We are a university gait laboratory that studies how people adapt on a treadmill when one hip is helped and the other resisted.
We need a two-sided powered hip exoskeleton for our own subjects and for partner laboratories.

1. Ten devices a year. The first two are due in five months, for a study already booked.
2. Each hip: 9 N m rated and 18 N m peak, forward and back, at up to 200 rpm. Bouts last half an hour at 23 °C, with torque swinging between +9 and -9 N m each stride.
3. Thigh travel of 90° forward and 25° back, with end stops that work whatever the software does. Sideways the thigh moves freely, 20° out and 10° in.
4. Without power the leg must swing freely.
5. Waists from 700 to 900 mm round and thighs up to 480 mm. The thigh fit is changed without tools.
6. Worn mass of 3.3 kg at most.
7. At most 650 mm wide over both hips, standing, to fit between our handrails. Nothing fixed to the leg may reach lower than 360 mm under the hip axis.
8. Mean pressure on the thigh below 20 kPa.
9. Our 24 V bench supply, CAN computer and stop button stand beside the treadmill. Each hip's lead ends in an XT30 (2+2) plug.
10. Room for our 14 mm reflective markers on 15 mm bases: four on each side of the waist, three on each leg.
11. We must be able to change the control down to motor current, and to repair the device part by part.
12. Parts and outside work should stay under 4,500 euros a device.
13. The maker is a prototype shop with sheet-metal work, welding, machining, several kinds of 3D printing, sewing and electronics assembly. It has regular suppliers for moulding, casting, gears, heat treatment and coatings.

## Design

**What the thigh and the waist feel**

The cuff should sit low, since a longer lever needs less force, but the knee must stay clear. I put the strap's centre 275 mm below the hip axis, with 20 mm of adjustment each way. At 18 N m the thigh then feels 18 / 0.275 = 65 N, or 71 N at the shortest setting. I size the frame for that 71 N.

The reaction grows on its way up. At a hinge 72 mm above the hip axis it is 71 N x 327 mm = 23 N m. When one hip pushes forward and the other back, the two halves of the waist brace also twist against each other.

**Motor at the hip or on the bench**

Motors on the bench, pulling through Bowden cables, would take most of the drive's mass off the wearer. Their friction would spoil the free swing, though, and hide the torque, which I want to read from the motor current without a sensor. The drives therefore sit on the hip axis.

A sealed bought actuator would save design work, but the laboratory wants access to the current loop and to every part. I buy a frameless motor and build the drive round it.

**The ratio has a narrow window**

In its standard winding the motor gives 0.105 N m/A, with 10 A rated and 22 A peak.

- Direct drive would need 18 / 0.105 = 171 A.
- Peak torque asks for at least 18 / (0.105 x 22) = 7.8:1.
- Speed sets the other limit. On 24 V the motor runs out of voltage near 24 / 0.105 = 229 rad/s, and 200 rpm at the hip is 21 rad/s, so the ratio can be 10.9:1 at most.

One planetary stage with a sun of 12 teeth, planets of 42 and a ring of 96 gives 9:1. Before losses that is 9.45 N m rated and 20.8 N m peak. The gears must be about 95% efficient to deliver 9 N m at the rated current, which is tight. A 50:1 reducer would allow a smaller motor, but it would multiply the friction at the motor shaft fifty times.

At 18 N m and 200 rpm, with gears of 95%, the standard winding of 0.17 ohm would take 20 A at 189 x 0.105 + 20 x 0.17 = 23.2 V. The 0.8 V left is too little for a warm winding, the leads and the driver. I therefore order the motor with four fifths of the turns: 0.084 N m/A and 0.11 ohm, with 12.5 A rated and 27.5 A peak. Its torque and heat stay the same, and it takes 25 A at 189 x 0.084 + 25 x 0.11 = 18.6 V.

**A drive flat enough for the handrails**

In the largest brace, fully let out, the drive's mounting face lies 263 mm from the middle of the wearer. That leaves 325 - 263 = 62 mm on each side. A motor, gearhead and encoder in line would be longer than that. I nest the gears inside the stator and put the driver board behind the rotor, so the drive ends 39.6 mm from its mounting face.

With the leg hanging straight, the thigh lies up to 116 mm inward of the output bearing, so the cuff force also tips the output by 71 N x 0.116 m = 8 N m. One crossed roller bearing, 35 x 46 x 5 mm, takes this in a single row. At peak torque each planet pin carries 18 / (3 x 0.0135) = 444 N, on a drawn-cup needle bearing.

The housing, gear seat and back plate are turned aluminium, which also leads out the heat. Sun and planets are hobbed, case-hardened steel. The ring gear is broached from quenched and tempered steel.

**Sideways freedom without a second motor**

The wearer's own hip joint lies well inside the device. A single sideways hinge would follow the thigh's angle but not its position, and the cuff would creep. I use two free hinges on each side, one above the drive and one below it.

Drive torque crosses both hinges as bending. Each barrel therefore has its two bushes 20 mm apart, at up to 23 N m / 20 mm = 1.2 kN each, or 19 MPa. A tab on each barrel ends the travel. No joint follows thigh rotation; the straps yield instead.

**Stops that no finger can reach**

An 8 mm hardened pin in the housing runs in a closed groove in the output arm's hub. It meets polyurethane bumpers at 102° forward and 32° back, 2° beyond the control limits. At 18 N m the pin sees 18 / 0.03 = 600 N. From the rotor's energy alone, a full-speed blow is estimated at 760 N and squeezes a bumper by 11°.

**Printed where it is shaped, metal where it is twisted**

Moulding tools for ten devices a year would break both the cost aim and the date. The shells, surrounds, output arms, links, T blocks, cuff arms and pads are therefore sintered PA12. Steel sleeves carry the drive's screw loads through the nylon, which would otherwise creep and let the screws go slack.

Nylon is about forty times less stiff than aluminium, so these pieces are metal:

- The upright is a 19 x 7.94 mm bar in 7075-T6. At its lower bolt hole it sees 28 N m / 466 mm³ = 60 MPa in bending.
- The rear bridge is a 4.76 mm laser-cut plate.
- The hinge blocks are milled.

The cuff arms are 15 x 18 mm. With the pads at their widest setting, the section through a pin hole sees 71 N x 110 mm / 457 mm³ = 17 MPa, before local peaks and the twist from the strap's lower place. Both have still to be worked out against the fatigue strength of sintered nylon, and the arms thickened if they fall short.

**Fitting the next subject**

Shells and liners come in four sizes. The slotted bridge and the front flaps let each size out by 80 mm, so no shell is sprung open.

At the thigh, five ring pins on each side set the link length, the fore-and-aft place of the cuff arms and the depth of the pads. Two hook-and-loop straps close the cuff. The waist bridge and the uprights still need a hex key.

**Leads, power and the stop button**

Power and CAN plugs enter each drive from behind. A printed cap clamps their leads, which hang free from there, so no lead crosses the driven joint. Inside, the phase leads rise behind a printed guide that keeps them off the rotor.

The stop button opens the 24 V motor rail and the hip goes limp. There is no brake. The logic goes off with the rail, so the hip must be zeroed again with the wearer upright.

Besides the motors I buy the bearings, hinge pins, bushes, ring pins, connectors, buckles and screws.

**Building and opening it**

The ring gear and stator go on their seat, and the planets into the carrier. The motor is then lowered into the housing with its rotor turned by hand, so that the chamfered teeth find their gaps. Back plate, lead guide, board and cover follow.

The finished drive is screwed into its surround, and the output arm and leg are added. The waist halves are joined by the bridge, and the upper hinge pins and the lead-end plugs come last. Taking out one hinge pin frees a whole drive with its leg for service.

**Check against the brief**

The model that follows does not yet have the changes to the end stops and the mass, or the work on control and repair, that are called for below. All of these hold up its release.

- **Volume and date:** to be tested against suppliers' lead times. No structural piece waits for a mould, but the liners need a pressing mould and the ring gear a broach, and the motor is wound to order.
- **Torque and speed:** to be tested, at 18 N m and 200 rpm too. The motor figures allow 9 and 18 N m, and 303 rpm unloaded. Peak torque at full speed is 18 N m x 21 rad/s = 377 W before losses, and a rail held to 15 A would give only 24 x 15 = 360 W. The motor draws 25 x 18.6 / 24 = 19.4 A from the rail, plus the driver's losses, so the rail is laid out for short peaks of 21 A. The plugs bear 30 A for a short time but only 15 A for good, so each hip's fuse is a 15 A one with a time lag.
- **Half-hour bouts:** to be tested. A ±9 N m stride is 6.4 N m rms, about 8.5 W. At an estimated 3.4 K/W that is 29 K of warming. A steady 9 N m would last only about 22 minutes from cold.
- **Travel:** met, with 100° forward and 30° back. Sideways the lower hinge alone gives 25° out and 15° in, even with the thigh raised.
- **End stops:** missed. They are independent of software, but they are the same for every wearer. Some cannot reach 32° back, and a full-speed blow squeezes the bumper on to at least 32 + 11 = 43°, so their limits must also be set in software. As software can fail, a mechanical stop that can be set to each wearer's range has to be worked out, with the bumper's squeeze counted in. With this bumper it would leave 25° back only to those who can reach at least 25 + 11 = 36°, so the bumper must also give less. The energy of the moving leg frame, and the push of a motor that failed software leaves on, must be added to the sum behind those 11°. The blow is to be tested, and not only at 200 rpm: with failed software an unworn hip can reach 303 rpm, which is (303 / 200)² = 2.3 times the energy.
- **Free swing:** to be tested.
- **Fit:** met, for waists from 680 to 990 mm and thighs to 540 mm, with no tools at the thigh.
- **Mass:** missed. The estimate is about 3.7 kg in the smallest size, against 3.3 kg. The metal bridge and thick uprights add to it, and I keep them for stiffness. At least 0.4 kg, and more in the larger sizes, must therefore come out of the printed parts and the drive housings, and what that costs in stiffness and cooling has to be worked out.
- **Width:** met, 605 mm in the largest size, fully let out, and 612 mm with the uprights at their lowest setting.
- **Reach down the leg:** met, 325 mm at the longest setting.
- **Thigh pressure:** to be tested. The drive's force alone gives 71 N over 5,045 mm² of foam = 14 kPa. The straps' own pull isn't in that sum, so the pressure is to be measured with them tightened.
- **Supply, bus and plugs:** met for bus and plugs. Whether the laboratory's supply bears the peaks above is to be checked.
- **Markers:** met on the waist, output arm, link and T block. On the output arm the marker sits 72 mm from the hip axis and in the middle, clear of the holes; 4 mm lower, its base would overhang the flat by 2 mm.
- **Control and repair:** control down to motor current isn't shown yet; the driver board's circuit and a firmware that the laboratory can change have to be worked out. Repair part by part is missed in the motor. The bonded ring gear and stator are replaced together with their seat, and the rotor is pressed together through the seat's bearing. Either these joints must be made to come apart, or the laboratory must be asked whether it takes the motor as one spare part.
- **Cost:** not costed; quotes for parts and outside work have to be added up against the 4,500 euros before release. Printing, laser-cut plates and one housing for both hips serve it.

The weakest point is stiffness. The printed leg frame is estimated to give about 10 mm at the pad under peak torque, and this must be measured before the control is tuned.

design.py (build123d, millimetres) builds the pieces and their assembly, and ends with product, the parts list, where each made piece names the folder of its shop programs. Its other words: bodies: what moves as one, the first standing still; joins: how the copies of a body hold; joints: a tree, each at 0 in the pose drawn; stops: copies that meet at the end of a range; couples: gears, screws, belts and cables; cables: drawn only; order: each copy with the way it comes from, and how far; show: about six seconds of the product at work; stands: false if it is held, hung or bolted down; mounted: what a wall, door or bench holds; yearly: how many are made in a year; spec: the ratings, loads, sizes and flows of such a product; drives: what moves each axis; tools: tool points with their payload. Part 1 of 3:

FILE: design.py
"""Two-sided powered hip exoskeleton. The wearer faces -x; the left leg is at -y."""
import functools
from math import acos, asin, cos, degrees, hypot, pi, radians, sin, sqrt, tan

from build123d import *


# ---------------------------------------------------------------- axes and pose
# Shells and liners come in four sizes, for waists from 680, 755, 830 and 910 round; the bridge lets each out by 80, and the shells are never sprung open.
BRACE_SIZE = 0                      # 0 to 3
WIDER, FRONT_MORE, BACK_MORE = (BRACE_SIZE * step for step in (14, 13, 11))     # each side, and ahead of and behind the hip axis
HIP_HEIGHT = 420                    # over the ends of the hanging leads
HIP_HALF = 201 + WIDER              # middle of the wearer to the actuator's mounting face
FLEX = {"left": 42, "right": -9}
SPREAD = {"left": 6, "right": -9}
FLEXION, EXTENSION, OVERRUN = 100, 30, 2        # control limits, and the way on to the bumpers
UPPER_UP, UPPER_OUT = 72, -22       # upper hinge from the middle of the mounting face
LOWER_DOWN, LOWER_OUT = 72, -11     # lower hinge, the same
UPPER_RANGE, LOWER_RANGE = (-10, 30), (-15, 25)  # abduction is positive
CROSSBAR_DOWN = 175                 # lower hinge to the middle of the crossbar
NOSE = 6                            # the plugs point this far above level

# ---------------------------------------------------------------- waist brace (from the middle of the hip axis)
SHELL_WALL, LINER_WALL, LINER_SHOW = 4, 5, 5
SHELL_ROWS = [(z, half + WIDER) for z, half in ((65, 168), (103, 159), (141, 148), (179, 137), (217, 129), (255, 129))]    # height, half width
FRONT_X, FRONT_GAP, FRONT_LAND, FRONT_SLOPE = -101 - FRONT_MORE, 30, 34, 20
BACK_X, BACK_GAP, BACK_LAND = 78 + BACK_MORE, 4, 50
FULLNESS = [(0.62, 0.62), (0.5, 0.28)]      # at both ends of the front and of the rear quarter
HEM = [(-115, 103), (-93, 105), (-62, 120), (-34, 106), (-4, 88), (40, 86), (72, 96), (100, 100)]   # lower edge: x, height
BRIM = [(-115, 208), (-90, 211), (-52, 228), (0, 237), (60, 238), (100, 238)]          # upper edge
HEM, BRIM = ([(x + x / 100 * (BACK_MORE if x > 0 else FRONT_MORE), z) for x, z in edge] for edge in (HEM, BRIM))
FRONT_BEAD, BEAD_D = [(1, 124), (22, 137), (29, 148), (29, 155)], 3       # the rib under the lower rivet: from the front edge, height
LEAN = 16                           # of the uprights, in toward the waist
BAR_W, BAR_T, BAR_FROM, BAR_TO, BAR_EDGE = 19, 7.94, 7, 155, 0.6
BAR_SLOT, BAR_SLOT_W, BAR_BOLTS, BAR_SCREWS = (90, 136), 5.5, (72, 122), (15, 24)       # the lower bolt has a round hole, so that the loaded length below it is whole
BAR_STEP = 12                       # the height is set by moving the lower bolt a hole up or down in the backing plate
SEAT_W, SEAT_SPAN, SEAT_LIP, PLATE_DEPTH = 27, (47, 142), 2.5, 8.9
PLATE_W, PLATE_END, PLATE_T = 16, 8, 6.35
RIVETS, RIVET_D = (146, 189), 4
FLAP_T, FLAP_W, FLAP_MID, FLAP_LAP, FLAP_TAB, FLAP_BEND = 2, 100, 159, 34, 56, 8
FLAP_TONGUE = [(30, 4), 6, (-30, 4), 24, (20, 89)]      # the inner flap runs on inside the left liner
BRIDGE_W, BRIDGE_H, BRIDGE_T, BRIDGE_MID, BRIDGE_PAD = 90, 96, 4.76, 166, 4     # an aluminium plate: the two drives twist it at each stride
BRIDGE_RAMP = 60                    # the seat runs out into the wall
BRIDGE_BOLTS, BRIDGE_SLOT, BRIDGE_SEAT_W = (30, 76), 20, 32     # pitch across and up; each half's travel
MARKER_D, MARKER_FOOT = 14, 15
SHELL_MARKS = [(130, 0.72), (192, 0.66), (110, 1.29), (192, 1.27)]      # height, place round the shell

# ---------------------------------------------------------------- abduction hinges
KNUCKLE_R, KNUCKLE_W, TAB_T, TAB_L = 8.5, 28, 8, 15      # the tab is the stop
UPPER_TAB, LOWER_TAB = 150, -10     # where the tabs point, from up toward outward
PIN_D, PIN_L, BUSH_D, BUSH_L, BUSH_FLANGE, HINGE_PLAY = 6, 55, 8, 10, 1, 0.3
PIN_HOLE, PIN_SHANK, BUSH_HOLE, PIN_TAP, BUSH_LEAD = 6.03, 5.96, 7.97, 10, 0.4      # the holes are reamed
BLOCK_T, BLOCK_H, BLOCK_BLEND, BLOCK_HOLE, BLOCK_SINK_D, BLOCK_SINK = 16, 33, 4.2, 3.4, 5.9, 2
CHANNEL_W, CHANNEL_CORNER, CHANNEL_ROOT = BAR_W + 0.12, 2.5, 0.76       # the upright's seat: epoxy fills the play, and the flanks take the drive's reaction through it
UPPER_FORK_W, LOWER_FORK_W, EAR_R, FORK_BACK, PIN_BOSS_D = 50, 54, 9.5, 19.5, 13
FIT = 0.25                          # a side, where printed pieces slide
SNUG = 0.1                          # a side, in the sockets of the thigh frame, which are eased with a file to a push fit

# ---------------------------------------------------------------- actuator: z runs outward from its mounting face
CASE_R, CASE_BORE_R, CASE_H, FLOOR, STEP, BOSS_R = 49, 44.5, 23, 2.5, 6.5, 37.5     # the seat screws end inside the seat's flange, clear of the winding
ROLLER_RI, ROLLER_RO, ROLLER_Z, ROLLER_W, LIP_R, COLLAR_R = 17.5, 23, -3.5, 5, 21.5, 19   # crossed roller bearing 35 x 46 x 5
RETAINER_T, WASHER_T, NIP = 2.5, 3.5, 0.1       # both rings of the bearing stand NIP proud of their seats, and are clamped
SEAL_GAP, SEAL_RELIEF, FELT_R, FELT_T, FELT_SINK, FELT_HUG = 0.25, 0.4, 22.5, 1.5, 1, 0.55      # a narrow gap round the clamp washer, and a felt ring that wipes it
PEG_D, PEG_L, PEG_AT, PEG_END, PEG_SKIN = 8, 16, 30, 1.2, 0.8       # the hip's stop pin, hardened
MOUNT_AT, MOUNT_DOWEL_AT, MOUNT_DOWEL_D, MOUNT_DOWEL_L, MOUNT_DOWEL_IN = 42.5, 43.5, 8, 10, 5       # two dowels under the lug key the housing to the surround
LIMITER_D, LIMITER_BORE, LIMITER_FLANGE, LIMITER_FLANGE_T, LIMITER_SEAT, LIMITER_SINK = 6, 3.4, 9, 0.8, 6.1, 1      # steel sleeves under the mount screws, which stand in the housing
GAP_PAD_W, GAP_PAD_T, BRIDGES = 16, 3, [(-21, -17), (11, -22), (-21, 17)]       # a soft pad under each half bridge leads its heat to the back plate
MODULE, SUN_TEETH, PLANET_TEETH, RING_TEETH, SHIFT, BACKLASH = 0.5, 12, 42, 96, 0.3, 0.03
RATIO = 1 + RING_TEETH / SUN_TEETH
ORBIT = MODULE * (SUN_TEETH + PLANET_TEETH) / 2
GEAR_Z, GEAR_W, RING_R, RING_TIP_R, BOND, TOOTH_LEAD = 7, 6, 28, 23.45, 0.02, 0.4       # BOND: a side, in the bonded seats
RING_SKIRT_R, RING_FOOT = 26.5, FLOOR + 0.2     # the ring gear's skirt ends just over the housing's floor, which shuts it in on its keys
KEY_D, KEY_L, KEY_FROM, KEY_Z, KEY_ANGLES = 1.5, 4, 26.8, 11, (45, 135, 225, 300)       # pins through the seat's wall; ring gear and stator slide over them, one way only
NOTCH_W, NOTCH_Z = 1.59, KEY_Z - 1
PLANET_HUB_R, PLANET_HUB, NEEDLE_R, AXLE_D, AXLE_L = 5, 0.4, 3.25, 3, 18
CARRIER_R, CARRIER_TOP, POST_D, POST_AT, POST_TOP, CAP_T, CAP_BORE_R = 22.5, 6.5, 8, 17.5, 13.5, 2.5, 8.5
FLANGE_R, STATOR_RI, STATOR_RO, STACK_Z, STACK_H, SLOTS, POLES = 36.5, 30, 40.5, 8.5, 8, 36, 42
SEAT_TOP, SEAT_WEB, SEAT_ROOM_R, SEAT_BOSS_R = 18.2, 1.6, 25, 7.5
BALL_RO, BALL_W, SHAFT_R, SHAFT_TOP, TIP_R, TIP_RO, TIP_W = 5.5, 4, 2.5, 23.5, 1.5, 3.5, 3      # bearings MR115 and 683
BALL_SEAT_R, TIP_SEAT_R, NEEDLE_SEAT_R = BALL_RO - 0.005, TIP_RO - 0.005, NEEDLE_R - 0.006       # press fits; the needle cup's seat is 6.5 N6
ANVIL_HOLE = 5.5                    # through carrier and clamp washer: a pin backs the tip bearing's inner ring as the sun goes in; the arm's hub shuts it
ROTOR_RO, ROTOR_RI, ROTOR_Z, SKIRT_R, SKIRT_Z, WEB_Z, WEB_TOP = 43.5, 42, 8, 40, 17.5, 19.1, 20.9
MAGNET_D, MAGNET_T, MAGNET_EDGE = 8, 2, 0.2     # the encoder's diametral magnet
HUB_R, HUB_NOSE_R, HUB_TOP, MAGNET_Z, MAGNET_SEAT_R = 5.5, 3.2, 25, 23.6, MAGNET_D / 2 + 0.05
HUB_BORE, HUB_PRESS, KNURL_Z = 4.76, 0.03, (19.3, 23)       # the hub is pressed on the sun's knurled end, which still passes the bearing
WINDOW_D, WINDOW_AT = 20, 25
BACK_Z, BACK_FLOOR, BACK_TOP, BACK_ROOM_R, BACK_BORE_R, STUD_D = 21.7, 23.5, 27, 43, 8, 6.5
BOARD_Z, BOARD_T, BOARD_R, BOARD_HOLE = 26.2, 1.6, 41, 2.7
TAB_W, TAB_END, TAB_CORNER, TAB_NOTCH, TAB_FLOOR = 29, 48, (1.5, 5), 30, 24        # the board's tab carries both sockets out to the rim
LEAD_D, SENSOR_D, LEAD_PITCH, LEAD_X, LEAD_BEND = 1.6, 1, 2.2, -46.7, 4.9
LEAD_WAY_W, LEAD_WAY_R, LEAD_WAY_CORNER = 15, 47.6, 3.5
GUIDE_X, GUIDE_WALL, GUIDE_FOOT, GUIDE_PLAY = -44.6, 1.1, 7.5, 0.1      # the wall between the leads and the rotor
DOME_EDGE, DOME_TOP, DOME_WALL, DOME_THIN, RIM_SEAT = 29.5, 39, 2, 1.2, 28.5
HOOD_W, HOOD_FROM, HOOD_TOP, CHEEK_W, CHEEK_TOP = 34, 22, 35.5, 48, 31
CROWN_X, CROWN_D, CROWN_H, LAMP_WINDOW = 7, 13, 0.6, (9, 7, 0.5)        # the round boss on the dome, and the recess round the lamp
LAMP_X, LAMP_D = -5, 3
POWER_Y, DATA_Y, POWER_END, DATA_END, PLUG_END, PLUG_GRIP, WIRE_D = -7, 7, 48.5, 47.5, 66, 0.02, 2.6
BOOT_D, BOOT_L = 3.2, 6             # the data plug's strain relief
PHASE_END, PHASE_PITCH, SENSOR_END, SENSOR_Y = -23.2, 3.5, -30.8, 9.3
PHASE_PINS = [(PHASE_END + 13.2, k * PHASE_PITCH) for k in (-1, 0, 1)]      # MR30PW: its contacts and its two lugs
PHASE_LUGS = [(PHASE_END + 3.2, y) for y in (-6.5, 6.5)]
POWER_PINS = [(POWER_END - 13.4, POWER_Y + y) for y in (-2.5, 2.5)]     # XT30PW: its contacts and its two lugs
POWER_LUGS = [(POWER_END - 3.4, POWER_Y + y) for y in (-5.5, 5.5)]


def circle_of(r, angles):
    return [(r * cos(radians(a)), r * sin(radians(a))) for a in angles]


MOUNT_HOLES = circle_of(MOUNT_AT, range(30, 360, 60))
MOUNT_DOWELS = [circle_of(MOUNT_DOWEL_AT, (s * 60, s * 120)) for s in (1, -1)]        # the first pair in the left hip, the second in the right
SEAT_HOLES = circle_of(33.5, [22.5 + 45 * k for k in range(8)])
SEAT_DOWEL, SEAT_DOWEL_D, SEAT_DOWEL_L, SEAT_DOWEL_Z = [(34, 0)], 2.5, 6, -0.5
PEG_ANGLE = 90 - (FLEXION - EXTENSION) / 2 - NOSE
PEG_HOLES = circle_of(PEG_AT, (PEG_ANGLE, -PEG_ANGLE))      # the pin takes the first in the left hip, the second in the right
RIM_HOLES = circle_of(46.75, (25, 90, 128, 155, -155, -128, -90, -25))
STUD_AT = 33
BOARD_HOLES = circle_of(STUD_AT, (45, 110, -110, -45))
PLANET_ANGLES = (0, 120, 240)
AXLE_HOLES = circle_of(ORBIT, PLANET_ANGLES)
POSTS = circle_of(POST_AT, (60, 180, 300))
OUTPUT_HOLES = circle_of(13, range(30, 360, 60))
DOWEL_HOLES = circle_of(13, (60, 180, 300))
WASHER_HOLES = circle_of(7.5, PLANET_ANGLES)
WINDOWS = circle_of(WINDOW_AT, range(0, 360, 60))
DOWEL_D, DOWEL_L, DOWEL_IN = 3, 8, 5
PILOT, TIGHT, FREE = -0.2, -0.02, 0.02      # a pin's hole against the pin: as drilled, reamed to press, reamed to slide
SLEEVE_D, SLEEVE_BORE, SLEEVE_L, SLEEVE_SEAT, SLEEVE_SINK = 7, 4.3, 10, 7.1, 1.5      # steel sleeves through the output arm, which stand in the clamp washer
SINK_HOLE, SINK_D = 2.7, 5.7        # for ISO 10642 M2.5
RETAINER_Z, WASHER_Z, BALL_Z = ROLLER_Z - RETAINER_T, ROLLER_Z - WASHER_T, POST_TOP
BOARD_TOP, SEAT_FACE = BOARD_Z + BOARD_T, ROLLER_Z + NIP

# Half sections of the turned pieces: radius, z and, where there is one, the chamfer.
HOUSING = [(ROLLER_RO, SEAT_FACE, 0.3), (BOSS_R, SEAT_FACE, 0.4), (BOSS_R, 0), (CASE_R, 0, 0.5), (CASE_R, CASE_H, 0.3), (CASE_BORE_R, CASE_H, 0.3),
           (CASE_BORE_R, STEP), (FLANGE_R, STEP, 0.4), (FLANGE_R, FLOOR), (LIP_R, FLOOR), (LIP_R, ROLLER_Z + ROLLER_W), (ROLLER_RO, ROLLER_Z + ROLLER_W)]
RETAINER = [(FELT_R, RETAINER_Z), (BOSS_R, RETAINER_Z, 0.3), (BOSS_R, ROLLER_Z), (LIP_R, ROLLER_Z), (LIP_R - SEAL_RELIEF, ROLLER_Z - SEAL_RELIEF),
            (COLLAR_R + SEAL_GAP, ROLLER_Z - SEAL_RELIEF), (COLLAR_R + SEAL_GAP, RETAINER_Z + FELT_SINK), (FELT_R, RETAINER_Z + FELT_SINK)]
WASHER = [(0, WASHER_Z), (COLLAR_R, WASHER_Z, 0.3), (COLLAR_R, ROLLER_Z, 0.3), (0, ROLLER_Z)]
CARRIER = [(0, SEAT_FACE), (ROLLER_RI, SEAT_FACE, 0.4), (ROLLER_RI, ROLLER_Z + ROLLER_W), (COLLAR_R, ROLLER_Z + ROLLER_W), (COLLAR_R, FLOOR + 0.5),
           (CARRIER_R, FLOOR + 0.5, 0.3), (CARRIER_R, POST_TOP), (0, POST_TOP)]
CAP = [(CAP_BORE_R, POST_TOP), (CARRIER_R, POST_TOP), (CARRIER_R, POST_TOP + CAP_T, 0.3), (CAP_BORE_R, POST_TOP + CAP_T, 0.3)]
SEAT = [(RING_R, FLOOR, 0.5), (FLANGE_R - 0.03, FLOOR, 0.4), (FLANGE_R - 0.03, STEP), (STATOR_RI + 1.5, STEP), (STATOR_RI + 1.5, STACK_Z), (STATOR_RI - BOND, STACK_Z),
        (STATOR_RI - BOND, SEAT_TOP, 0.5), (BALL_RO - 0.8, SEAT_TOP), (BALL_RO - 0.8, BALL_Z + BALL_W), (BALL_SEAT_R, BALL_Z + BALL_W), (BALL_SEAT_R, BALL_Z, 0.3),
        (SEAT_ROOM_R, BALL_Z), (SEAT_ROOM_R, GEAR_Z + GEAR_W), (RING_R, GEAR_Z + GEAR_W)]
RING = [(RING_TIP_R - 0.2, GEAR_Z, TOOTH_LEAD + 0.2), (RING_SKIRT_R, GEAR_Z, 0.3), (RING_SKIRT_R, RING_FOOT, 0.3), (RING_R - BOND, RING_FOOT, 0.3),
        (RING_R - BOND, GEAR_Z + GEAR_W, 0.5), (RING_TIP_R - 0.2, GEAR_Z + GEAR_W)]
HUB = [(HUB_BORE / 2, SKIRT_Z), (ROTOR_RI - BOND, SKIRT_Z, 0.3), (ROTOR_RI - BOND, WEB_Z + 0.8),
       (ROTOR_RO, WEB_Z + 0.8), (ROTOR_RO, WEB_TOP), (HUB_R, WEB_TOP), (HUB_R, HUB_TOP, 0.3), (MAGNET_SEAT_R, HUB_TOP), (MAGNET_SEAT_R, MAGNET_Z), (HUB_BORE / 2, MAGNET_Z)]
BACK_PLATE = [(BACK_BORE_R, BACK_Z), (CASE_BORE_R - 0.03, BACK_Z, 0.3), (CASE_BORE_R - 0.03, CASE_H), (CASE_R, CASE_H), (CASE_R, BACK_TOP, 0.3), (BACK_ROOM_R, BACK_TOP, 0.3),
              (BACK_ROOM_R, BOARD_Z), (BACK_BORE_R, BOARD_Z)]
SUN_R, PLANET_R = MODULE * (SUN_TEETH / 2 + 1 + SHIFT), MODULE * (PLANET_TEETH / 2 + 1 - SHIFT)
KNURL_R, JOURNAL_TOP = (HUB_BORE + HUB_PRESS) / 2, BALL_Z + BALL_W - 0.3
SUN = [(0, CARRIER_TOP - TIP_W), (TIP_R, CARRIER_TOP - TIP_W, 0.3), (TIP_R, GEAR_Z - 0.2), (SUN_R, GEAR_Z - 0.2, TOOTH_LEAD), (SUN_R, BALL_Z, 0.45), (SHAFT_R, BALL_Z),
       (SHAFT_R, JOURNAL_TOP), (KNURL_R, BALL_Z + BALL_W), (KNURL_R, SHAFT_TOP, 0.4), (0, SHAFT_TOP)]
PLANET = [(NEEDLE_SEAT_R, GEAR_Z - PLANET_HUB, 0.3), (PLANET_HUB_R, GEAR_Z - PLANET_HUB), (PLANET_HUB_R + PLANET_HUB, GEAR_Z), (PLANET_R, GEAR_Z, TOOTH_LEAD), (PLANET_R, GEAR_Z + GEAR_W, TOOTH_LEAD),
          (PLANET_HUB_R + PLANET_HUB, GEAR_Z + GEAR_W), (PLANET_HUB_R, GEAR_Z + GEAR_W + PLANET_HUB), (NEEDLE_SEAT_R, GEAR_Z + GEAR_W + PLANET_HUB, 0.3)]

# ---------------------------------------------------------------- surround and output arm (x along the walk, y up, z outward)
RIM_R, RIM_TOP, RIM_FLOOR, MOUNT_SINK = 52.5, 26.5, 5, 1.8
LUG_ROOT, LUG_UNDER, LUG_OUT, LUG_HOLE = 46, 53, 12, (58, -14)      # the lug's underside leaves a finger's room over the arm at full flexion
TRAY_W, TRAY_END, TRAY_T, CLAMP_X, CLAMP_L, CLAMP_Z, CLAMP_T, WIRE_SLOT = 31, 81, 6, 75.5, 11, 27.5, 9, 8.4
GRIP_W, GRIP_BITE = 1.6, 0.5        # the rib that holds the leads
TRAY_RIB = 2                        # low, so that the plugs can be gripped
VENT_W, VENT_ARC, VENT_AT, VENTS = 8, 22, 44.5, (0, 180, 240, 300)      # windows in the floor, where the housing meets the air
LUG_DOTS, LUG_DOT_UP, DOT_D = (-12, 0, 12), 66, 2
ARM_T, ARM_HUB_R, ARM_WAIST, ARM_SINK = 13, 40, 44, 4.5
FORK_FROM, ARM_HOOD, ARM_END, ARM_HOLES = 45, 12.5, 11, (-10, 10)
ARM_RIB_W, ARM_RIB_H, ARM_DOTS = 3.5, 2, [(-20, -52), (20, -52)]        # along both edges of the fork
TRACK_W, TRACK_DEPTH = PEG_D + 0.6, 8.5         # the closed groove in the arm's hub, in which the stop pin runs
# A polyurethane bumper of 95 Shore A lies in a pocket at each end of the groove. Peak torque squeezes it by 8 degrees;
# the rotor at full speed (2.1 J) by 11 degrees
BUMPER_R, BUMPER_T, BUMPER_ARC, BUMPER_CORNER = (PEG_AT - 5, PEG_AT + 5), 8, 50, 1.5
BUMPER_ROOM, BUMPER_GRIP, BUMPER_HEEL = 2, 0.4, 10      # room to bulge inward; the squeeze on its heel, which is bonded, and the heel in degrees
HUB_PLATE_D, HUB_PLATE_T = 38, 1.9
GUARD_H, GUARD_R, GUARD_POST_D = 3, 27, 16      # a rim and a post keep the wearer's hip off the warm hub plate

# ---------------------------------------------------------------- thigh frame
LINK_W, LINK_T, LINK_OUT, LINK_SHOULDER, LINK_BEND, LINK_STEP = 42, 12, 4, 17, (22, 46), 98
LINK_DEEP, RIB_T, RIB_IN, TONGUE_W, TONGUE_T, LINK_L = 17, 5, -11, 38, 12, 202
LINK_PITCH, LINK_HOLES = 10, 5      # length settings
TONGUE_OUT = LINK_T / 2 + LINK_OUT - TONGUE_T / 2
TEE_L, TEE_H, TEE_T, NECK_W, NECK_TOP, TEE_PIN_UP, TEE_PIN_X = 140, 26, 25.4, 50, 37, 11, 52
TEE_INNER = 2                       # its wall toward the thigh is so much thicker, and the pins end inside it
CUFF_H, CUFF_T, CUFF_FROM, CUFF_X, CUFF_BEND, CUFF_PITCH = 18, 15, 30, 100, 22, 8
BAR_ROUND = 2.5                     # the edges of the cuff arms, and the corners of their sockets
THIGH_IN, THIGH_R, THIGH_SHIFT = 94, 82, -9     # crossbar to the middle of the thigh; the pads' arcs and their centres
PAD_T, PAD_ARC, PAD_TOP, PAD_H, PAD_EAR, PAD_CORNER, SLEEVE, SLEEVE_END = 8, 25, 15, 72, 3.5, 4, 26, 104
FOAM_T, FOAM_OVER = 6, 1            # the foam covers the pad's whole face and overhangs its edges; its own curve is that of a thigh 480 round
PAD_SKIN, TUNNEL_T, STRAP_PLAY = 2.2, 2.8, 0.3      # the strap is threaded through a tunnel in the pad's wall
STRAP_W, STRAP_T, STRAP_DOWN, STRAP_SHOULDER, STRAP_CORNER, STRAP_FOLD, STRAP_SEWN = 38, 1.5, 28, 43, 22, 2.75, 10
# Two straps of loop-faced webbing close each cuff, as drawn on a thigh of 425 round. They lap on the outside of the thigh by 130, which sets the size,
# and the rear one folds back through the buckle by 80, which pulls it tight. With 50 and 40 left to grip, they let out to 540.
HOOK_T, LAP_HOOK, TAIL_HOOK, STRAP_CLEAR = 1, 50, 40, 2     # the hook tapes; degrees between a strap's end and a pad
BUCKLE_X, BUCKLE_L, BUCKLE_BAR = -16, 14, 3.8
DETENT_D, DETENT_HOLE, DETENT_EYE, PULL_R, PULL_WIRE = 4.76, 4.8, 4, 10.3, 1.4    # 3/16 inch ball-detent pins
DETENT_GRIP, DETENT_TIP, DETENT_ROOM = 22.2, 5, 9      # 7/8 inch under the ball; the bore that ball and tip lie in
DETENT_DRILL = 4.9                  # the pins' holes are drawn as printed, and drilled out to this
DETENT_OVER_BALL, SOCKET_FLOOR = 5.2, TONGUE_W / 2 + 2.3
LEG_MARKS = {"arm": (0, -72), "link": (-4, -76), "tee": (14, 28)}
TETHER = [(100, -30, -228), (92, -120, -226), (76, -220, -222), (74, -320, -212), (62, 20 - HIP_HEIGHT, -200)]   # hanging lead: x, height over the hip axis, y; it ends at a plug

BOTTOM, TOP = (Align.CENTER, Align.CENTER, Align.MIN), (Align.CENTER, Align.CENTER, Align.MAX)
CUT = Mode.SUBTRACT


# ================================================================ helpers
def chamfered(section):
    """The section's points with its chamfers drawn."""
    points = []
    for before, corner, after in zip([section[-1], *section], section, [*section[1:], section[0]]):
        if len(corner) == 2:
            points.append(corner)
            continue
        for other in (before, after):
            share = corner[2] / hypot(other[0] - corner[0], other[1] - corner[1])
            points.append(tuple(c + (o - c) * share for c, o in zip(corner[:2], other)))
    return points


def outline(points, plane=Plane.XY):
    return plane * Face(Wire.make_polygon([Vector(*p) for p in points]))


def turned(section, mode=Mode.ADD):
    revolve(outline(chamfered(section), Plane.XZ), Axis.Z, mode=mode)


def rods(places, d, z0, z1, mode=Mode.ADD):
    with Locations(*[(x, y, min(z0, z1)) for x, y in places]):
        Cylinder(d / 2, abs(z1 - z0), align=BOTTOM, mode=mode)


def holes(places, d, z0, z1):
    rods(places, d, z0, z1, CUT)


def block(x, y, z, mode=Mode.ADD):
    with Locations((sum(x) / 2, sum(y) / 2, sum(z) / 2)):
        Box(abs(x[1] - x[0]), abs(y[1] - y[0]), abs(z[1] - z[0]), mode=mode)


def sunk_holes(places, face, way):
    """Countersunk holes for M2.5, from the face at that z into the metal along way."""
    holes(places, SINK_HOLE, face, face + 10 * way)
    with Locations(*[Pos(x, y, face) * Rot(90 - 90 * way, 0, 0) for x, y in places]):
        Cone(SINK_D / 2, SINK_HOLE / 2, (SINK_D - SINK_HOLE) / 2, align=BOTTOM, mode=CUT)


def spun(point, angle):
    c, s = cos(radians(angle)), sin(radians(angle))
    return point[0] * c - point[1] * s, point[0] * s + point[1] * c


def tooth_flank(teeth, shift, thinner, low, high):
    """Radius and half angle at the foot, middle and top of an involute flank of 20 degrees."""
    pressure = radians(20)
    base = MODULE * teeth / 2 * cos(pressure)
    half = (pi / 2 + 2 * shift * tan(pressure) - thinner / MODULE) / teeth + tan(pressure) - pressure
    foot = max(low, base)
    return [(r, degrees(half - tan(acos(base / r)) + acos(base / r))) for r in (foot, (foot + high) / 2, high)]


def gear_outline(teeth, shift, thinner, low, high):
    flank = tooth_flank(teeth, shift, thinner, low, high)
    edges, pitch = [], 360 / teeth
    for k in range(teeth):
        at = lambda r, a: Vector(*spun((r, 0), k * pitch + a))
        foot, a = flank[0]
        if foot > low:
            edges.append(Edge.make_line(at(low, -a), at(foot, -a)))
        edges.append(Edge.make_three_point_arc(*(at(r, -h) for r, h in flank)))
        edges.append(Edge.make_line(at(high, -flank[2][1]), at(high, flank[2][1])))
        edges.append(Edge.make_three_point_arc(*(at(r, h) for r, h in flank[::-1])))
        if foot > low:
            edges.append(Edge.make_line(at(foot, a), at(low, a)))
        edges.append(Edge.make_line(at(low, a), at(low, pitch - a)))
    return Face(Wire(edges))


def strip_section(start, heading, steps, t):
    """A bent strip seen along y. It starts at (x, z); a step is a straight length, or (degrees to the left, radius of the middle line)."""
    here, sides = Vector(*start), ([], [])
    way = lambda a: Vector(cos(radians(a)), sin(radians(a)))
    for step in steps:
        if isinstance(step, tuple):
            angle, radius = step
            hand = 90 if angle > 0 else -90
            centre = here + way(heading + hand) * radius
            stations = [(centre - way(heading + f * angle + hand) * radius, heading + f * angle) for f in (0, 0.5, 1)]
        else:
            stations = [(here, heading), (here + way(heading) * step, heading)]
        for side, off in zip(sides, (t / 2, -t / 2)):
            side.append([p + way(a + 90) * off for p, a in stations])
        here, heading = stations[-1]
    edges = [Edge.make_line(*p) if len(p) == 2 else Edge.make_three_point_arc(*p) for side in sides for p in side]
    ends = [Edge.make_line(sides[0][k][k], sides[1][k][k]) for k in (0, -1)]
    return Plane.XZ * Face(Wire(edges + ends))


# ================================================================ waist brace
ALONG_FRONT = Vector(sin(radians(FRONT_SLOPE)), -cos(radians(FRONT_SLOPE)), 0)
INTO_FRONT = Vector(cos(radians(FRONT_SLOPE)), sin(radians(FRONT_SLOPE)), 0)
FRONT_EDGE = Vector(FRONT_X, -FRONT_GAP, 0)
RIVET_LINE = FRONT_EDGE + ALONG_FRONT * FRONT_LAND / 2
# The upright's plane on the left side: origin on the upper hinge, y up the bar, z outward.
UPRIGHT = Plane((0, -HIP_HALF - UPPER_OUT, UPPER_UP), (1, 0, 0), (0, -cos(radians(LEAN)), sin(radians(LEAN))))


def girdle_edges(z, half, inset):
    """The left half of the waist at one height, from front to back: a land, two quarters, a land."""
    up = Vector(0, 0, z)
    a = FRONT_EDGE + INTO_FRONT * inset + up
    b = a + ALONG_FRONT * FRONT_LAND
    side = Vector(0, inset - half, z)
    c = Vector(BACK_X - inset, -BACK_GAP - BACK_LAND, z)
    d = Vector(BACK_X - inset, -BACK_GAP, z)
    quarter = lambda p, corner, q, k: Edge.make_bezier(p, p + (corner - p) * FULLNESS[k][0], q + (corner - q) * FULLNESS[k][1], q)
    front_corner = b + ALONG_FRONT * ((side.Y - b.Y) / ALONG_FRONT.Y)
    return [Edge.make_line(a - ALONG_FRONT * 8, b), quarter(b, front_corner, side, 0), quarter(side, Vector(c.X, side.Y, z), c, 1), Edge.make_line(c, d + Vector(0, 8, 0))]


@functools.cache
def girdle(inset):
    """The solid inside the left shell's outer face, or that far within it."""
    sections = []
    for z, half in SHELL_ROWS:
        edges = girdle_edges(z, half, inset)
        middle = Vector(0, inset, z)
        sections.append(Wire([*edges, Edge.make_line(edges[-1] @ 1, middle), Edge.make_line(middle, edges[0] @ 0)]))
    return Solid.make_loft(sections)


@functools.cache
def trim(more, front):
    """What is kept of the girdle: between hem and brim, and between the two open edges."""
    with BuildPart() as kept:
        with BuildSketch(Plane.XZ):
            with BuildLine():
                hem = Spline([(x, z - more) for x, z in HEM], tangents=((1, 0), (1, 0)))
                brim = Spline([(x, z + more) for x, z in BRIM], tangents=((1, 0), (1, 0)))
                Line(hem @ 0, brim @ 0)
                Line(hem @ 1, brim @ 1)
            make_face()
        extrude(amount=HIP_HALF)
        block((-HIP_HALF, HIP_HALF), (1, -BACK_GAP - more), (0, 300), CUT)
        with Locations(Plane(FRONT_EDGE + ALONG_FRONT * front, INTO_FRONT, (0, 0, 1))):
            Box(80, 80, 300, align=(Align.CENTER, Align.MIN, Align.MIN), mode=CUT)
    return kept.part


def shell_spot(z, place):
    """The tangent plane on the left shell at a height and a place (0 front, 1 side, 2 back)."""
    def point(height):
        (z0, h0), (z1, h1) = next(pair for pair in zip(SHELL_ROWS, SHELL_ROWS[1:]) if pair[1][0] >= height)
        edge = girdle_edges(height, h0 + (h1 - h0) * (height - z0) / (z1 - z0), 0)[1 + int(place)]
        return edge @ (place % 1), edge % (place % 1)
    here, along = point(z)
    normal = along.cross(point(z + 1)[0] - here).normalized()
    return Plane(here + normal * 0.8, along, normal)


BRIDGE_HOLES = [(y * BRIDGE_BOLTS[0] / 2, z * BRIDGE_BOLTS[1] / 2) for y in (-1, 1) for z in (-1, 1)]
BRIDGE_PLANE = Plane((BACK_X + BRIDGE_PAD, 0, BRIDGE_MID), (0, 1, 0), (1, 0, 0))
PLATE_HOLES = [*(BAR_BOLTS[0] + k * BAR_STEP for k in (-1, 0, 1)), BAR_BOLTS[1]]
PLATE_MID, PLATE_L = (PLATE_HOLES[0] + PLATE_HOLES[-1]) / 2, PLATE_HOLES[-1] - PLATE_HOLES[0] + 2 * PLATE_END


def rivet_plane(z):
    return Plane(RIVET_LINE + Vector(0, 0, z), ALONG_FRONT, -INTO_FRONT)


@functools.cache
def make_left_shell():
    with BuildPart() as shell:
        add(girdle(0))
        with BuildSketch(UPRIGHT.offset(SEAT_LIP - BAR_T / 2)):
            with Locations((0, sum(SEAT_SPAN) / 2)):
                RectangleRounded(SEAT_W, SEAT_SPAN[1] - SEAT_SPAN[0], 5)
        extrude(amount=-12)
        with BuildSketch(BRIDGE_PLANE):
            with Locations((-BACK_GAP - 1, 0)):
                RectangleRounded(BRIDGE_SEAT_W, BRIDGE_H, 6, align=(Align.MAX, Align.CENTER))
        extrude(amount=-BRIDGE_PAD - 1, taper=-BRIDGE_RAMP)
        with Locations(*[shell_spot(*spot) for spot in SHELL_MARKS]):
            Cylinder(MARKER_FOOT / 2 + 1, 3, align=TOP)
        with BuildSketch(rivet_plane(0).offset(-1)):
            with BuildLine():
                FilletPolyline([(along - FRONT_LAND / 2, z) for along, z in FRONT_BEAD], radius=8)
                offset(amount=BEAD_D / 2)
            make_face()
        extrude(amount=2)
        add(girdle(SHELL_WALL), mode=CUT)
        add(trim(0, 0), mode=Mode.INTERSECT)
        with Locations(UPRIGHT):
            block((-BAR_W / 2 - FIT, BAR_W / 2 + FIT), (BAR_FROM, BAR_TO), (-BAR_T / 2, BAR_T), CUT)
            holes([(0, s) for s in PLATE_HOLES], BAR_SLOT_W, 0, -20)
        with BuildSketch(UPRIGHT.offset(-PLATE_DEPTH)):
            with Locations((0, PLATE_MID)):
                RectangleRounded(PLATE_W + 2 * FIT, PLATE_L + 2 * FIT, 3)
        extrude(amount=-10, mode=CUT)
        with Locations(BRIDGE_PLANE):
            holes(BRIDGE_HOLES[:2], 5, 0, -12)
        with Locations(*[rivet_plane(z) for z in RIVETS]):
            Cylinder(RIVET_D / 2 + 0.1, 12, mode=CUT)
    return shell.part


def make_right_shell():
    with BuildPart() as shell:
        add(make_left_shell())
        mirror(about=Plane.XZ, mode=Mode.REPLACE)
    return shell.part


LINER_TRIM = (LINER_SHOW, FRONT_LAND - 2)


@functools.cache
def make_left_liner():
    with BuildPart() as liner:
        add(girdle(SHELL_WALL))
        add(girdle(SHELL_WALL + LINER_WALL), mode=CUT)
        add(trim(*LINER_TRIM), mode=Mode.INTERSECT)
    return liner.part


def make_right_liner():
    with BuildPart() as liner:
        add(make_left_liner())
        mirror(about=Plane.XZ, mode=Mode.REPLACE)
    return liner.part


# The two flaps start at their riveted ends. The outer one is hook-backed and runs past the middle to a pull tab; the inner one is loop-faced.
FLAP_HEEL = FRONT_LAND / 2 - 4
FLAP_TO_APEX = FLAP_HEEL + -(RIVET_LINE + INTO_FRONT * SHELL_WALL).Y / cos(radians(FRONT_SLOPE))
FLAP_TURN = 2 * FRONT_SLOPE
FLAP_HOLES = [(FLAP_HEEL, z - FLAP_MID) for z in RIVETS]
INNER_FLAP_HOLES = [(x, -y) for x, y in FLAP_HOLES]
OUTER_FLAP = [(0, -FLAP_W / 2), (FLAP_TO_APEX, -FLAP_W / 2), (FLAP_TO_APEX + FLAP_TAB, -6), (FLAP_TO_APEX + FLAP_TAB, 18), (FLAP_TO_APEX, FLAP_W / 2), (0, FLAP_W / 2)]
INNER_FLAP = [FLAP_TO_APEX - FLAP_T / sin(radians(FLAP_TURN)) - (FLAP_BEND + FLAP_T / 2) * tan(radians(FRONT_SLOPE)), (FLAP_TURN, FLAP_BEND), FLAP_LAP, *FLAP_TONGUE]


def make_outer_flap():
    with BuildPart() as flap:
        extrude(outline(OUTER_FLAP), FLAP_T, dir=(0, 0, -1))
        holes(FLAP_HOLES, RIVET_D + 0.2, 0, -FLAP_T)
    return flap.part


def make_inner_flap():
    with BuildPart() as flap:
        extrude(strip_section((0, FLAP_T / 2), 0, INNER_FLAP, FLAP_T), FLAP_W / 2, both=True)
        holes(INNER_FLAP_HOLES, RIVET_D + 0.2, 0, FLAP_T)
    return flap.part


def bridge_face():
    with BuildSketch() as face:
        RectangleRounded(BRIDGE_W, BRIDGE_H, 10)
        with GridLocations(BRIDGE_BOLTS[0] + BRIDGE_SLOT, BRIDGE_BOLTS[1], 2, 2):
            SlotCenterToCenter(BRIDGE_SLOT, 4.5, mode=CUT)
    return face.sketch


def make_bridge():
    with BuildPart() as bridge:
        extrude(bridge_face(), BRIDGE_T)
    return bridge.part


def upright_face(stock=0):
    with BuildSketch() as face:
        with Locations((0, (BAR_FROM + BAR_TO) / 2)):
            Rectangle(BAR_W + 2 * stock, BAR_TO - BAR_FROM + 2 * stock)
        fillet(face.vertices().group_by(Axis.Y)[-1], 6 + stock)
        fillet(face.vertices().group_by(Axis.Y)[0], CHANNEL_CORNER + stock)
    return face.sketch


def upright_slot():
    with BuildSketch() as slot:
        with Locations((0, sum(BAR_SLOT) / 2)):
            SlotCenterToCenter(BAR_SLOT[1] - BAR_SLOT[0], BAR_SLOT_W, rotation=90)
    return slot.sketch


def make_upright():
    with BuildPart() as bar:
        extrude(upright_face(), BAR_T / 2, both=True)
        chamfer(bar.faces().sort_by(Axis.Z)[-1].outer_wire().edges(), BAR_EDGE)
        extrude(upright_slot(), BAR_T, both=True, mode=CUT)
        holes([(0, BAR_BOLTS[0])], BAR_SLOT_W, -BAR_T, BAR_T)
        holes([(0, s) for s in BAR_SCREWS], 3, -BAR_T, BAR_T)
    return bar.part


def backing_face():
    with BuildSketch() as face:
        with Locations((0, PLATE_MID)):
            RectangleRounded(PLATE_W, PLATE_L, 3)
    return face.sketch


def make_backing_plate():
    with BuildPart() as plate:
        extrude(backing_face(), -PLATE_T)
        holes([(0, s) for s in PLATE_HOLES], 5, 0, -PLATE_T)
    return plate.part


# ================================================================ hinges (axis along x; drawn in y and z)
ACROSS = Rot(0, 90, 0)
SLOT_W = KNUCKLE_W + 2 * (BUSH_FLANGE + HINGE_PLAY)


def knuckle_face(tab):
    """The barrel with its stop tab, which points at that angle."""
    with BuildSketch(mode=Mode.PRIVATE) as face:
        Circle(KNUCKLE_R)
        Rectangle(TAB_L, TAB_T, rotation=tab, align=(Align.MIN, Align.CENTER))
    return face.sketch


def knuckle_bore():
    with Locations(ACROSS):
        half = KNUCKLE_W / 2
        holes([(0, 0)], BUSH_HOLE, -half, half)
    with Locations(*[Rot(0, 90 * s, 0) * Pos(0, 0, half) for s in (-1, 1)]):
        Cone(BUSH_HOLE / 2, BUSH_HOLE / 2 + BUSH_LEAD, BUSH_LEAD, align=TOP, mode=CUT)


def fork_room(swing, tab, neck, neck_t, entry):
    """What a fork leaves free: the barrel, its way in, the swing of tab and neck (angles from +y toward +z), and the pin."""
    def fan(at, t, reach, wider=0):
        a, b = at + swing[0] - wider, at + swing[1] + wider
        Polygon(spun((0, -t / 2), a), spun((reach, -t / 2), a), spun((reach + 1, 0), (a + b) / 2), spun((reach, t / 2), b), spun((0, t / 2), b), align=None)
    with BuildPart(mode=Mode.PRIVATE) as room:
        with BuildSketch(Plane.YZ):
            fan(tab, TAB_T, 2 * TAB_L)
            Circle(hypot(TAB_L, TAB_T / 2) + 0.5, mode=Mode.INTERSECT)
            fan(tab, TAB_T, KNUCKLE_R + 1.5, 6)     # relief at the tab's root
            Circle(KNUCKLE_R + 0.5)
            Rectangle(30, 2 * KNUCKLE_R + 0.6, rotation=entry, align=(Align.MIN, Align.CENTER))
            fan(neck, neck_t + 1, 30)
        extrude(amount=SLOT_W / 2, both=True)
        with Locations(ACROSS):
            rods([(0, 0)], PIN_HOLE, -PIN_L / 2, PIN_L / 2)
    return room.part


def pin_bosses(y, z):
    with Locations(Pos(0, y, z) * ACROSS):
        Cylinder(PIN_BOSS_D / 2, PIN_L)


def block_face():
    with BuildSketch(mode=Mode.PRIVATE) as face:
        add(knuckle_face(UPPER_TAB))
        Rectangle(BLOCK_H, BLOCK_T, align=(Align.MIN, Align.CENTER))
        fillet([v for v in face.vertices() if abs(hypot(v.X, v.Y) - KNUCKLE_R) < 0.01], BLOCK_BLEND)
    return face.sketch


def make_hinge_block():
    with BuildPart() as part:
        extrude(Plane.YZ * block_face(), KNUCKLE_W / 2, both=True)
        with BuildSketch(Plane.XY.offset(BAR_T / 2)):
            with Locations((0, BAR_FROM)):
                RectangleRounded(CHANNEL_W, BLOCK_H, CHANNEL_CORNER, align=(Align.CENTER, Align.MIN))
        extrude(amount=-BLOCK_T, mode=CUT)
        floor = part.faces().filter_by(Plane.XY).filter_by_position(Axis.Z, BAR_T / 2 - 0.1, BAR_T / 2 + 0.1)[0]
        fillet(floor.edges().sort_by(Axis.Y)[:-1], CHANNEL_ROOT)
        holes([(0, s) for s in BAR_SCREWS], BLOCK_HOLE, 0, BLOCK_T)
        holes([(0, s) for s in BAR_SCREWS], BLOCK_SINK_D, BLOCK_T / 2 - BLOCK_SINK, BLOCK_T)
        knuckle_bore()
    return part.part


# ================================================================ actuator
def lead_way(r0, z0, z1, inset=0, mode=CUT):
    """The slot at the front through which the motor's leads rise."""
    with BuildSketch(Plane.XY.offset(z0)) as way:
        with Locations((-(r0 + LEAD_WAY_R) / 2, 0)):
            RectangleRounded(LEAD_WAY_R - r0 - 2 * inset, LEAD_WAY_W - 2 * inset, LEAD_WAY_CORNER - inset)
    extrude(way.sketch, z1 - z0, mode=mode)


LEAD_WAY_FROM = {"housing": FLANGE_R - 3, "back plate": BOARD_R - 2}
RIM_TAP, TAP_RUNOUT = 6, 1.5


def make_housing():
    with BuildPart() as housing:
        turned(HOUSING)
        holes(MOUNT_HOLES, 3, 0, STEP)
        holes(MOUNT_HOLES, LIMITER_SEAT, 0, LIMITER_SINK)
        for pair in MOUNT_DOWELS:
            holes(pair, MOUNT_DOWEL_D + TIGHT, 0, MOUNT_DOWEL_IN)
            holes(pair, MOUNT_DOWEL_D + PILOT, 0, STEP - PEG_SKIN)
        holes(SEAT_HOLES, SINK_HOLE, SEAT_FACE, FLOOR)
        holes(SEAT_DOWEL, SEAT_DOWEL_D + TIGHT, SEAT_FACE, FLOOR)
        holes(PEG_HOLES, PEG_D + TIGHT, SEAT_FACE, PEG_END)
        holes(PEG_HOLES, PEG_D + PILOT, SEAT_FACE, FLOOR - PEG_SKIN)
        holes(RIM_HOLES, 2, CASE_H, CASE_H - RIM_TAP)
        holes(RIM_HOLES, 1.6, CASE_H, CASE_H - RIM_TAP - TAP_RUNOUT)
        lead_way(LEAD_WAY_FROM["housing"], FLOOR, CASE_H)
    return housing.part


def make_retainer():
    with BuildPart() as ring:
        turned(RETAINER)
        sunk_holes(SEAT_HOLES, RETAINER_Z, 1)
        holes(PEG_HOLES, PEG_D + FREE, RETAINER_Z, ROLLER_Z)
    return ring.part


def felt_face():
    with BuildSketch() as face:
        Circle(FELT_R - 0.1)
        Circle(COLLAR_R - FELT_HUG, mode=CUT)
    return face.sketch


def make_felt_seal():
    with BuildPart() as felt:
        extrude(felt_face(), -FELT_T)
    return felt.part


def make_lead_guide():
    """It slides down the slot between the leads and the rotor; its head fills the back plate's slot, under the board's edge."""
    with BuildPart() as guide:
        back, half, top = GUIDE_X - GUIDE_WALL, 2 * LEAD_PITCH + 0.1, BOARD_Z - GUIDE_PLAY
        lead_way(LEAD_WAY_FROM["back plate"], FLOOR, top, GUIDE_PLAY, Mode.ADD)
        block((GUIDE_X, 0), (-LEAD_WAY_W, LEAD_WAY_W), (FLOOR, BACK_Z), CUT)
        with BuildSketch(Plane.XZ):
            Polygon((-CASE_R, FLOOR), (GUIDE_X, FLOOR), (GUIDE_X, GUIDE_FOOT - 1), (back, GUIDE_FOOT), (back, top - 2), (back + 1, top), (-CASE_R, top), align=None)
        extrude(amount=half, both=True, mode=CUT)
    return guide.part


def make_clamp_washer():
    with BuildPart() as washer:
        turned(WASHER)
        holes([(0, 0)], ANVIL_HOLE, WASHER_Z, ROLLER_Z)
        sunk_holes(WASHER_HOLES, WASHER_Z, 1)
        holes(OUTPUT_HOLES, 4.5, WASHER_Z, ROLLER_Z)
        holes(OUTPUT_HOLES, SLEEVE_SEAT, WASHER_Z, WASHER_Z + SLEEVE_SINK)
        holes(DOWEL_HOLES, DOWEL_D + FREE, WASHER_Z, ROLLER_Z)
    return washer.part


POST_TAP = 7

def make_carrier():
    with BuildPart() as carrier:
        turned(CARRIER)
        holes([(0, 0)], 2 * CARRIER_R + 2, CARRIER_TOP, POST_TOP)
        rods(POSTS, POST_D, CARRIER_TOP, POST_TOP)
        holes(POSTS, 2.5, POST_TOP, POST_TOP - POST_TAP)
        holes(POSTS, 2.05, POST_TOP, POST_TOP - POST_TAP - TAP_RUNOUT)
        holes([(0, 0)], 2 * TIP_SEAT_R, CARRIER_TOP, CARRIER_TOP - TIP_W)
        holes([(0, 0)], ANVIL_HOLE, CARRIER_TOP, ROLLER_Z)
        holes(AXLE_HOLES, AXLE_D + TIGHT, ROLLER_Z, CARRIER_TOP)
        holes(OUTPUT_HOLES, 4, ROLLER_Z, CARRIER_TOP)
        holes(WASHER_HOLES, 2.5, ROLLER_Z, CARRIER_TOP)
        holes(DOWEL_HOLES, DOWEL_D + TIGHT, ROLLER_Z, ROLLER_Z + DOWEL_IN + 0.5)
        holes(DOWEL_HOLES, DOWEL_D + PILOT, ROLLER_Z, ROLLER_Z + DOWEL_IN + 1.2)
    return carrier.part


def make_carrier_cap():
    with BuildPart() as cap:
        turned(CAP)
        sunk_holes(POSTS, POST_TOP + CAP_T, -1)
        holes(AXLE_HOLES, AXLE_D + FREE, POST_TOP, POST_TOP + CAP_T)
    return cap.part


KEY_PLACES = [Rot(0, 0, a) * Pos(KEY_FROM, 0, KEY_Z) * ACROSS for a in KEY_ANGLES]


def make_ring_seat():
    with BuildPart() as seat:
        turned(SEAT)
        turned([(SEAT_BOSS_R, BALL_Z), (SEAT_ROOM_R, BALL_Z), (SEAT_ROOM_R, SEAT_TOP - SEAT_WEB), (SEAT_BOSS_R, SEAT_TOP - SEAT_WEB)], CUT)
        holes(SEAT_HOLES, 2.5, FLOOR, STEP)
        holes(SEAT_DOWEL, SEAT_DOWEL_D + FREE, FLOOR, STEP)
        with Locations(*KEY_PLACES):
            Cylinder(KEY_D / 2, KEY_L, align=BOTTOM, mode=CUT)
    return seat.part


RING_SPACES = (RING_TEETH, -SHIFT, -BACKLASH, RING_TIP_R, MODULE * (RING_TEETH / 2 + 1.25 - SHIFT))


def make_ring_gear():
    with BuildPart() as ring:
        turned(RING)
        extrude(Pos(0, 0, GEAR_Z) * gear_outline(*RING_SPACES), GEAR_W, dir=(0, 0, 1), mode=CUT)
        with BuildSketch(Plane.XY.offset(NOTCH_Z)):
            with Locations(*[Rot(0, 0, a) * Pos(KEY_FROM + KEY_L / 2, 0) for a in KEY_ANGLES]):
                SlotCenterToCenter(KEY_L, NOTCH_W)
        extrude(amount=GEAR_W, mode=CUT)
    return ring.part


def cut_teeth(teeth, shift, tip, z0, z1):
    gaps = Face(Wire.make_circle(tip + 1)) - gear_outline(teeth, shift, BACKLASH, tip - 2.2 * MODULE, tip + 0.03)
    extrude(Pos(0, 0, z0) * gaps, z1 - z0, dir=(0, 0, 1), mode=CUT)


def make_sun():
    with BuildPart() as sun:
        turned(SUN)
        cut_teeth(SUN_TEETH, SHIFT, SUN_R, GEAR_Z - 0.2, BALL_Z)
    return sun.part


def make_planet():
    with BuildPart() as planet:
        turned(PLANET)
        cut_teeth(PLANET_TEETH, -SHIFT, PLANET_R, GEAR_Z, GEAR_Z + GEAR_W)
    return planet.part


def make_rotor_hub():
    with BuildPart() as hub:
        turned(HUB)
        turned([(HUB_NOSE_R, SKIRT_Z), (SKIRT_R, SKIRT_Z), (SKIRT_R, WEB_Z), (HUB_NOSE_R, WEB_Z)], CUT)
        holes(WINDOWS, WINDOW_D, WEB_Z, WEB_TOP)
    return hub.part


def make_back_plate():
    with BuildPart() as plate:
        turned(BACK_PLATE)
        holes([(0, 0)], 2 * BACK_ROOM_R, BACK_FLOOR, BOARD_Z)
        rods(BOARD_HOLES, STUD_D, BACK_FLOOR, BOARD_Z)
        holes(BOARD_HOLES, 2.5, BACK_Z, BOARD_Z)
        holes(RIM_HOLES, 2.2, CASE_H, BACK_TOP)
        lead_way(LEAD_WAY_FROM["back plate"], BACK_Z, BACK_TOP)
        block((BACK_ROOM_R - 5, CASE_R), (-TAB_NOTCH / 2, TAB_NOTCH / 2), (TAB_FLOOR, BACK_TOP), CUT)
    return plate.part


TAB_HALF = [(sqrt(BOARD_R ** 2 - TAB_W ** 2 / 4), TAB_W / 2), (TAB_END - TAB_CORNER[0], TAB_W / 2), (TAB_END, TAB_W / 2 - TAB_CORNER[1])]
BOARD_TAB = TAB_HALF + [(x, -y) for x, y in TAB_HALF[::-1]]


def make_driver_board():
    with BuildPart() as board:
        rods([(0, 0)], 2 * BOARD_R, 0, BOARD_T)
        extrude(outline(BOARD_TAB), BOARD_T, dir=(0, 0, 1))
        holes(BOARD_HOLES, BOARD_HOLE, 0, BOARD_T)
        holes(POWER_PINS + PHASE_PINS, 1.9, 0, BOARD_T)
        holes(POWER_LUGS + PHASE_LUGS, 1, 0, BOARD_T)
    return board.part


DOME_R = (CASE_R ** 2 + (DOME_TOP - DOME_EDGE) ** 2) / (2 * (DOME_TOP - DOME_EDGE))


def dome_height(r, inset=0):
    return DOME_TOP - DOME_R + sqrt((DOME_R - inset) ** 2 - r ** 2)


def dome(radius, foot, inset, mode):
    with BuildSketch(Plane.XZ) as section:
        with BuildLine():
            Polyline((0, dome_height(0, inset)), (0, foot), (radius, foot), (radius, dome_height(radius, inset)))
            ThreePointArc(*[(r, dome_height(r, inset)) for r in (radius, radius / 2, 0)])
        make_face()
    revolve(section.sketch, Axis.Z, mode=mode)


def make_cover():
    with BuildPart(mode=Mode.PRIVATE) as relief:        # room for the motor's plugs and leads
        dome(LEAD_WAY_R, BOARD_Z, DOME_THIN, Mode.ADD)
        block((-CASE_R, PHASE_END), (-LEAD_WAY_W / 2, SENSOR_Y + 3.5), (BOARD_Z, DOME_TOP), Mode.INTERSECT)
    with BuildPart() as cover:
        dome(CASE_R, BACK_TOP, 0, Mode.ADD)
        with BuildSketch(Plane.YZ.offset(HOOD_FROM)):
            with Locations((0, (BACK_TOP + HOOD_TOP) / 2)):
                hood = Rectangle(HOOD_W, HOOD_TOP - BACK_TOP)
            fillet(hood.vertices().group_by(Axis.Y)[-1], 2.5)
        extrude(amount=TAB_END - HOOD_FROM)
        with BuildSketch(Plane.XY.offset(BACK_TOP)):
            with Locations(((HOOD_FROM + TAB_END) / 2, 0)):
                RectangleRounded(TAB_END - HOOD_FROM, CHEEK_W, 4)
        extrude(amount=CHEEK_TOP - BACK_TOP)
        rods([(CROWN_X, 0)], CROWN_D, DOME_TOP - DOME_WALL, DOME_TOP + CROWN_H)
        fillet(cover.edges().group_by(Axis.Z)[-1], 0.5)
        rods([(0, 0)], 2 * (BACK_ROOM_R - 0.15), BACK_TOP, BACK_TOP - 0.6)
        dome(BOARD_R + 0.7, BOARD_Z, DOME_WALL, CUT)
        add(relief.part, mode=CUT)
        block((HOOD_FROM + DOME_WALL, CASE_R + 2), (-HOOD_W / 2 + DOME_WALL, HOOD_W / 2 - DOME_WALL), (BOARD_Z, HOOD_TOP - DOME_WALL), CUT)
        holes(RIM_HOLES, 2.3, BACK_TOP, DOME_TOP)
        holes(RIM_HOLES, 4.8, RIM_SEAT, DOME_TOP)
        rods([(LAMP_X, 0)], LAMP_D + 3, DOME_TOP - 5, DOME_TOP - 1)
        with Locations((LAMP_X, 0, dome_height(-LAMP_X))):
            Box(*LAMP_WINDOW[:2], 2 * LAMP_WINDOW[2], mode=CUT)
        holes([(LAMP_X, 0)], LAMP_D + 0.1, BOARD_Z, DOME_TOP)
    return cover.part


# ================================================================ surround and output arm
ARM_Z = WASHER_Z - ARM_T
SWING = FLEXION + EXTENSION + 2 * OVERRUN
BUMPER_NOSE = SWING / 2 + degrees(asin(PEG_D / 2 / PEG_AT))
BUMPER_TURNS = (90 + BUMPER_NOSE + BUMPER_ARC / 2, 90 - BUMPER_NOSE - BUMPER_ARC / 2)       # where their middles lie in the arm
WIRE_SLOTS = [(y - WIRE_SLOT / 2, y + WIRE_SLOT / 2) for y in (POWER_Y, DATA_Y)]
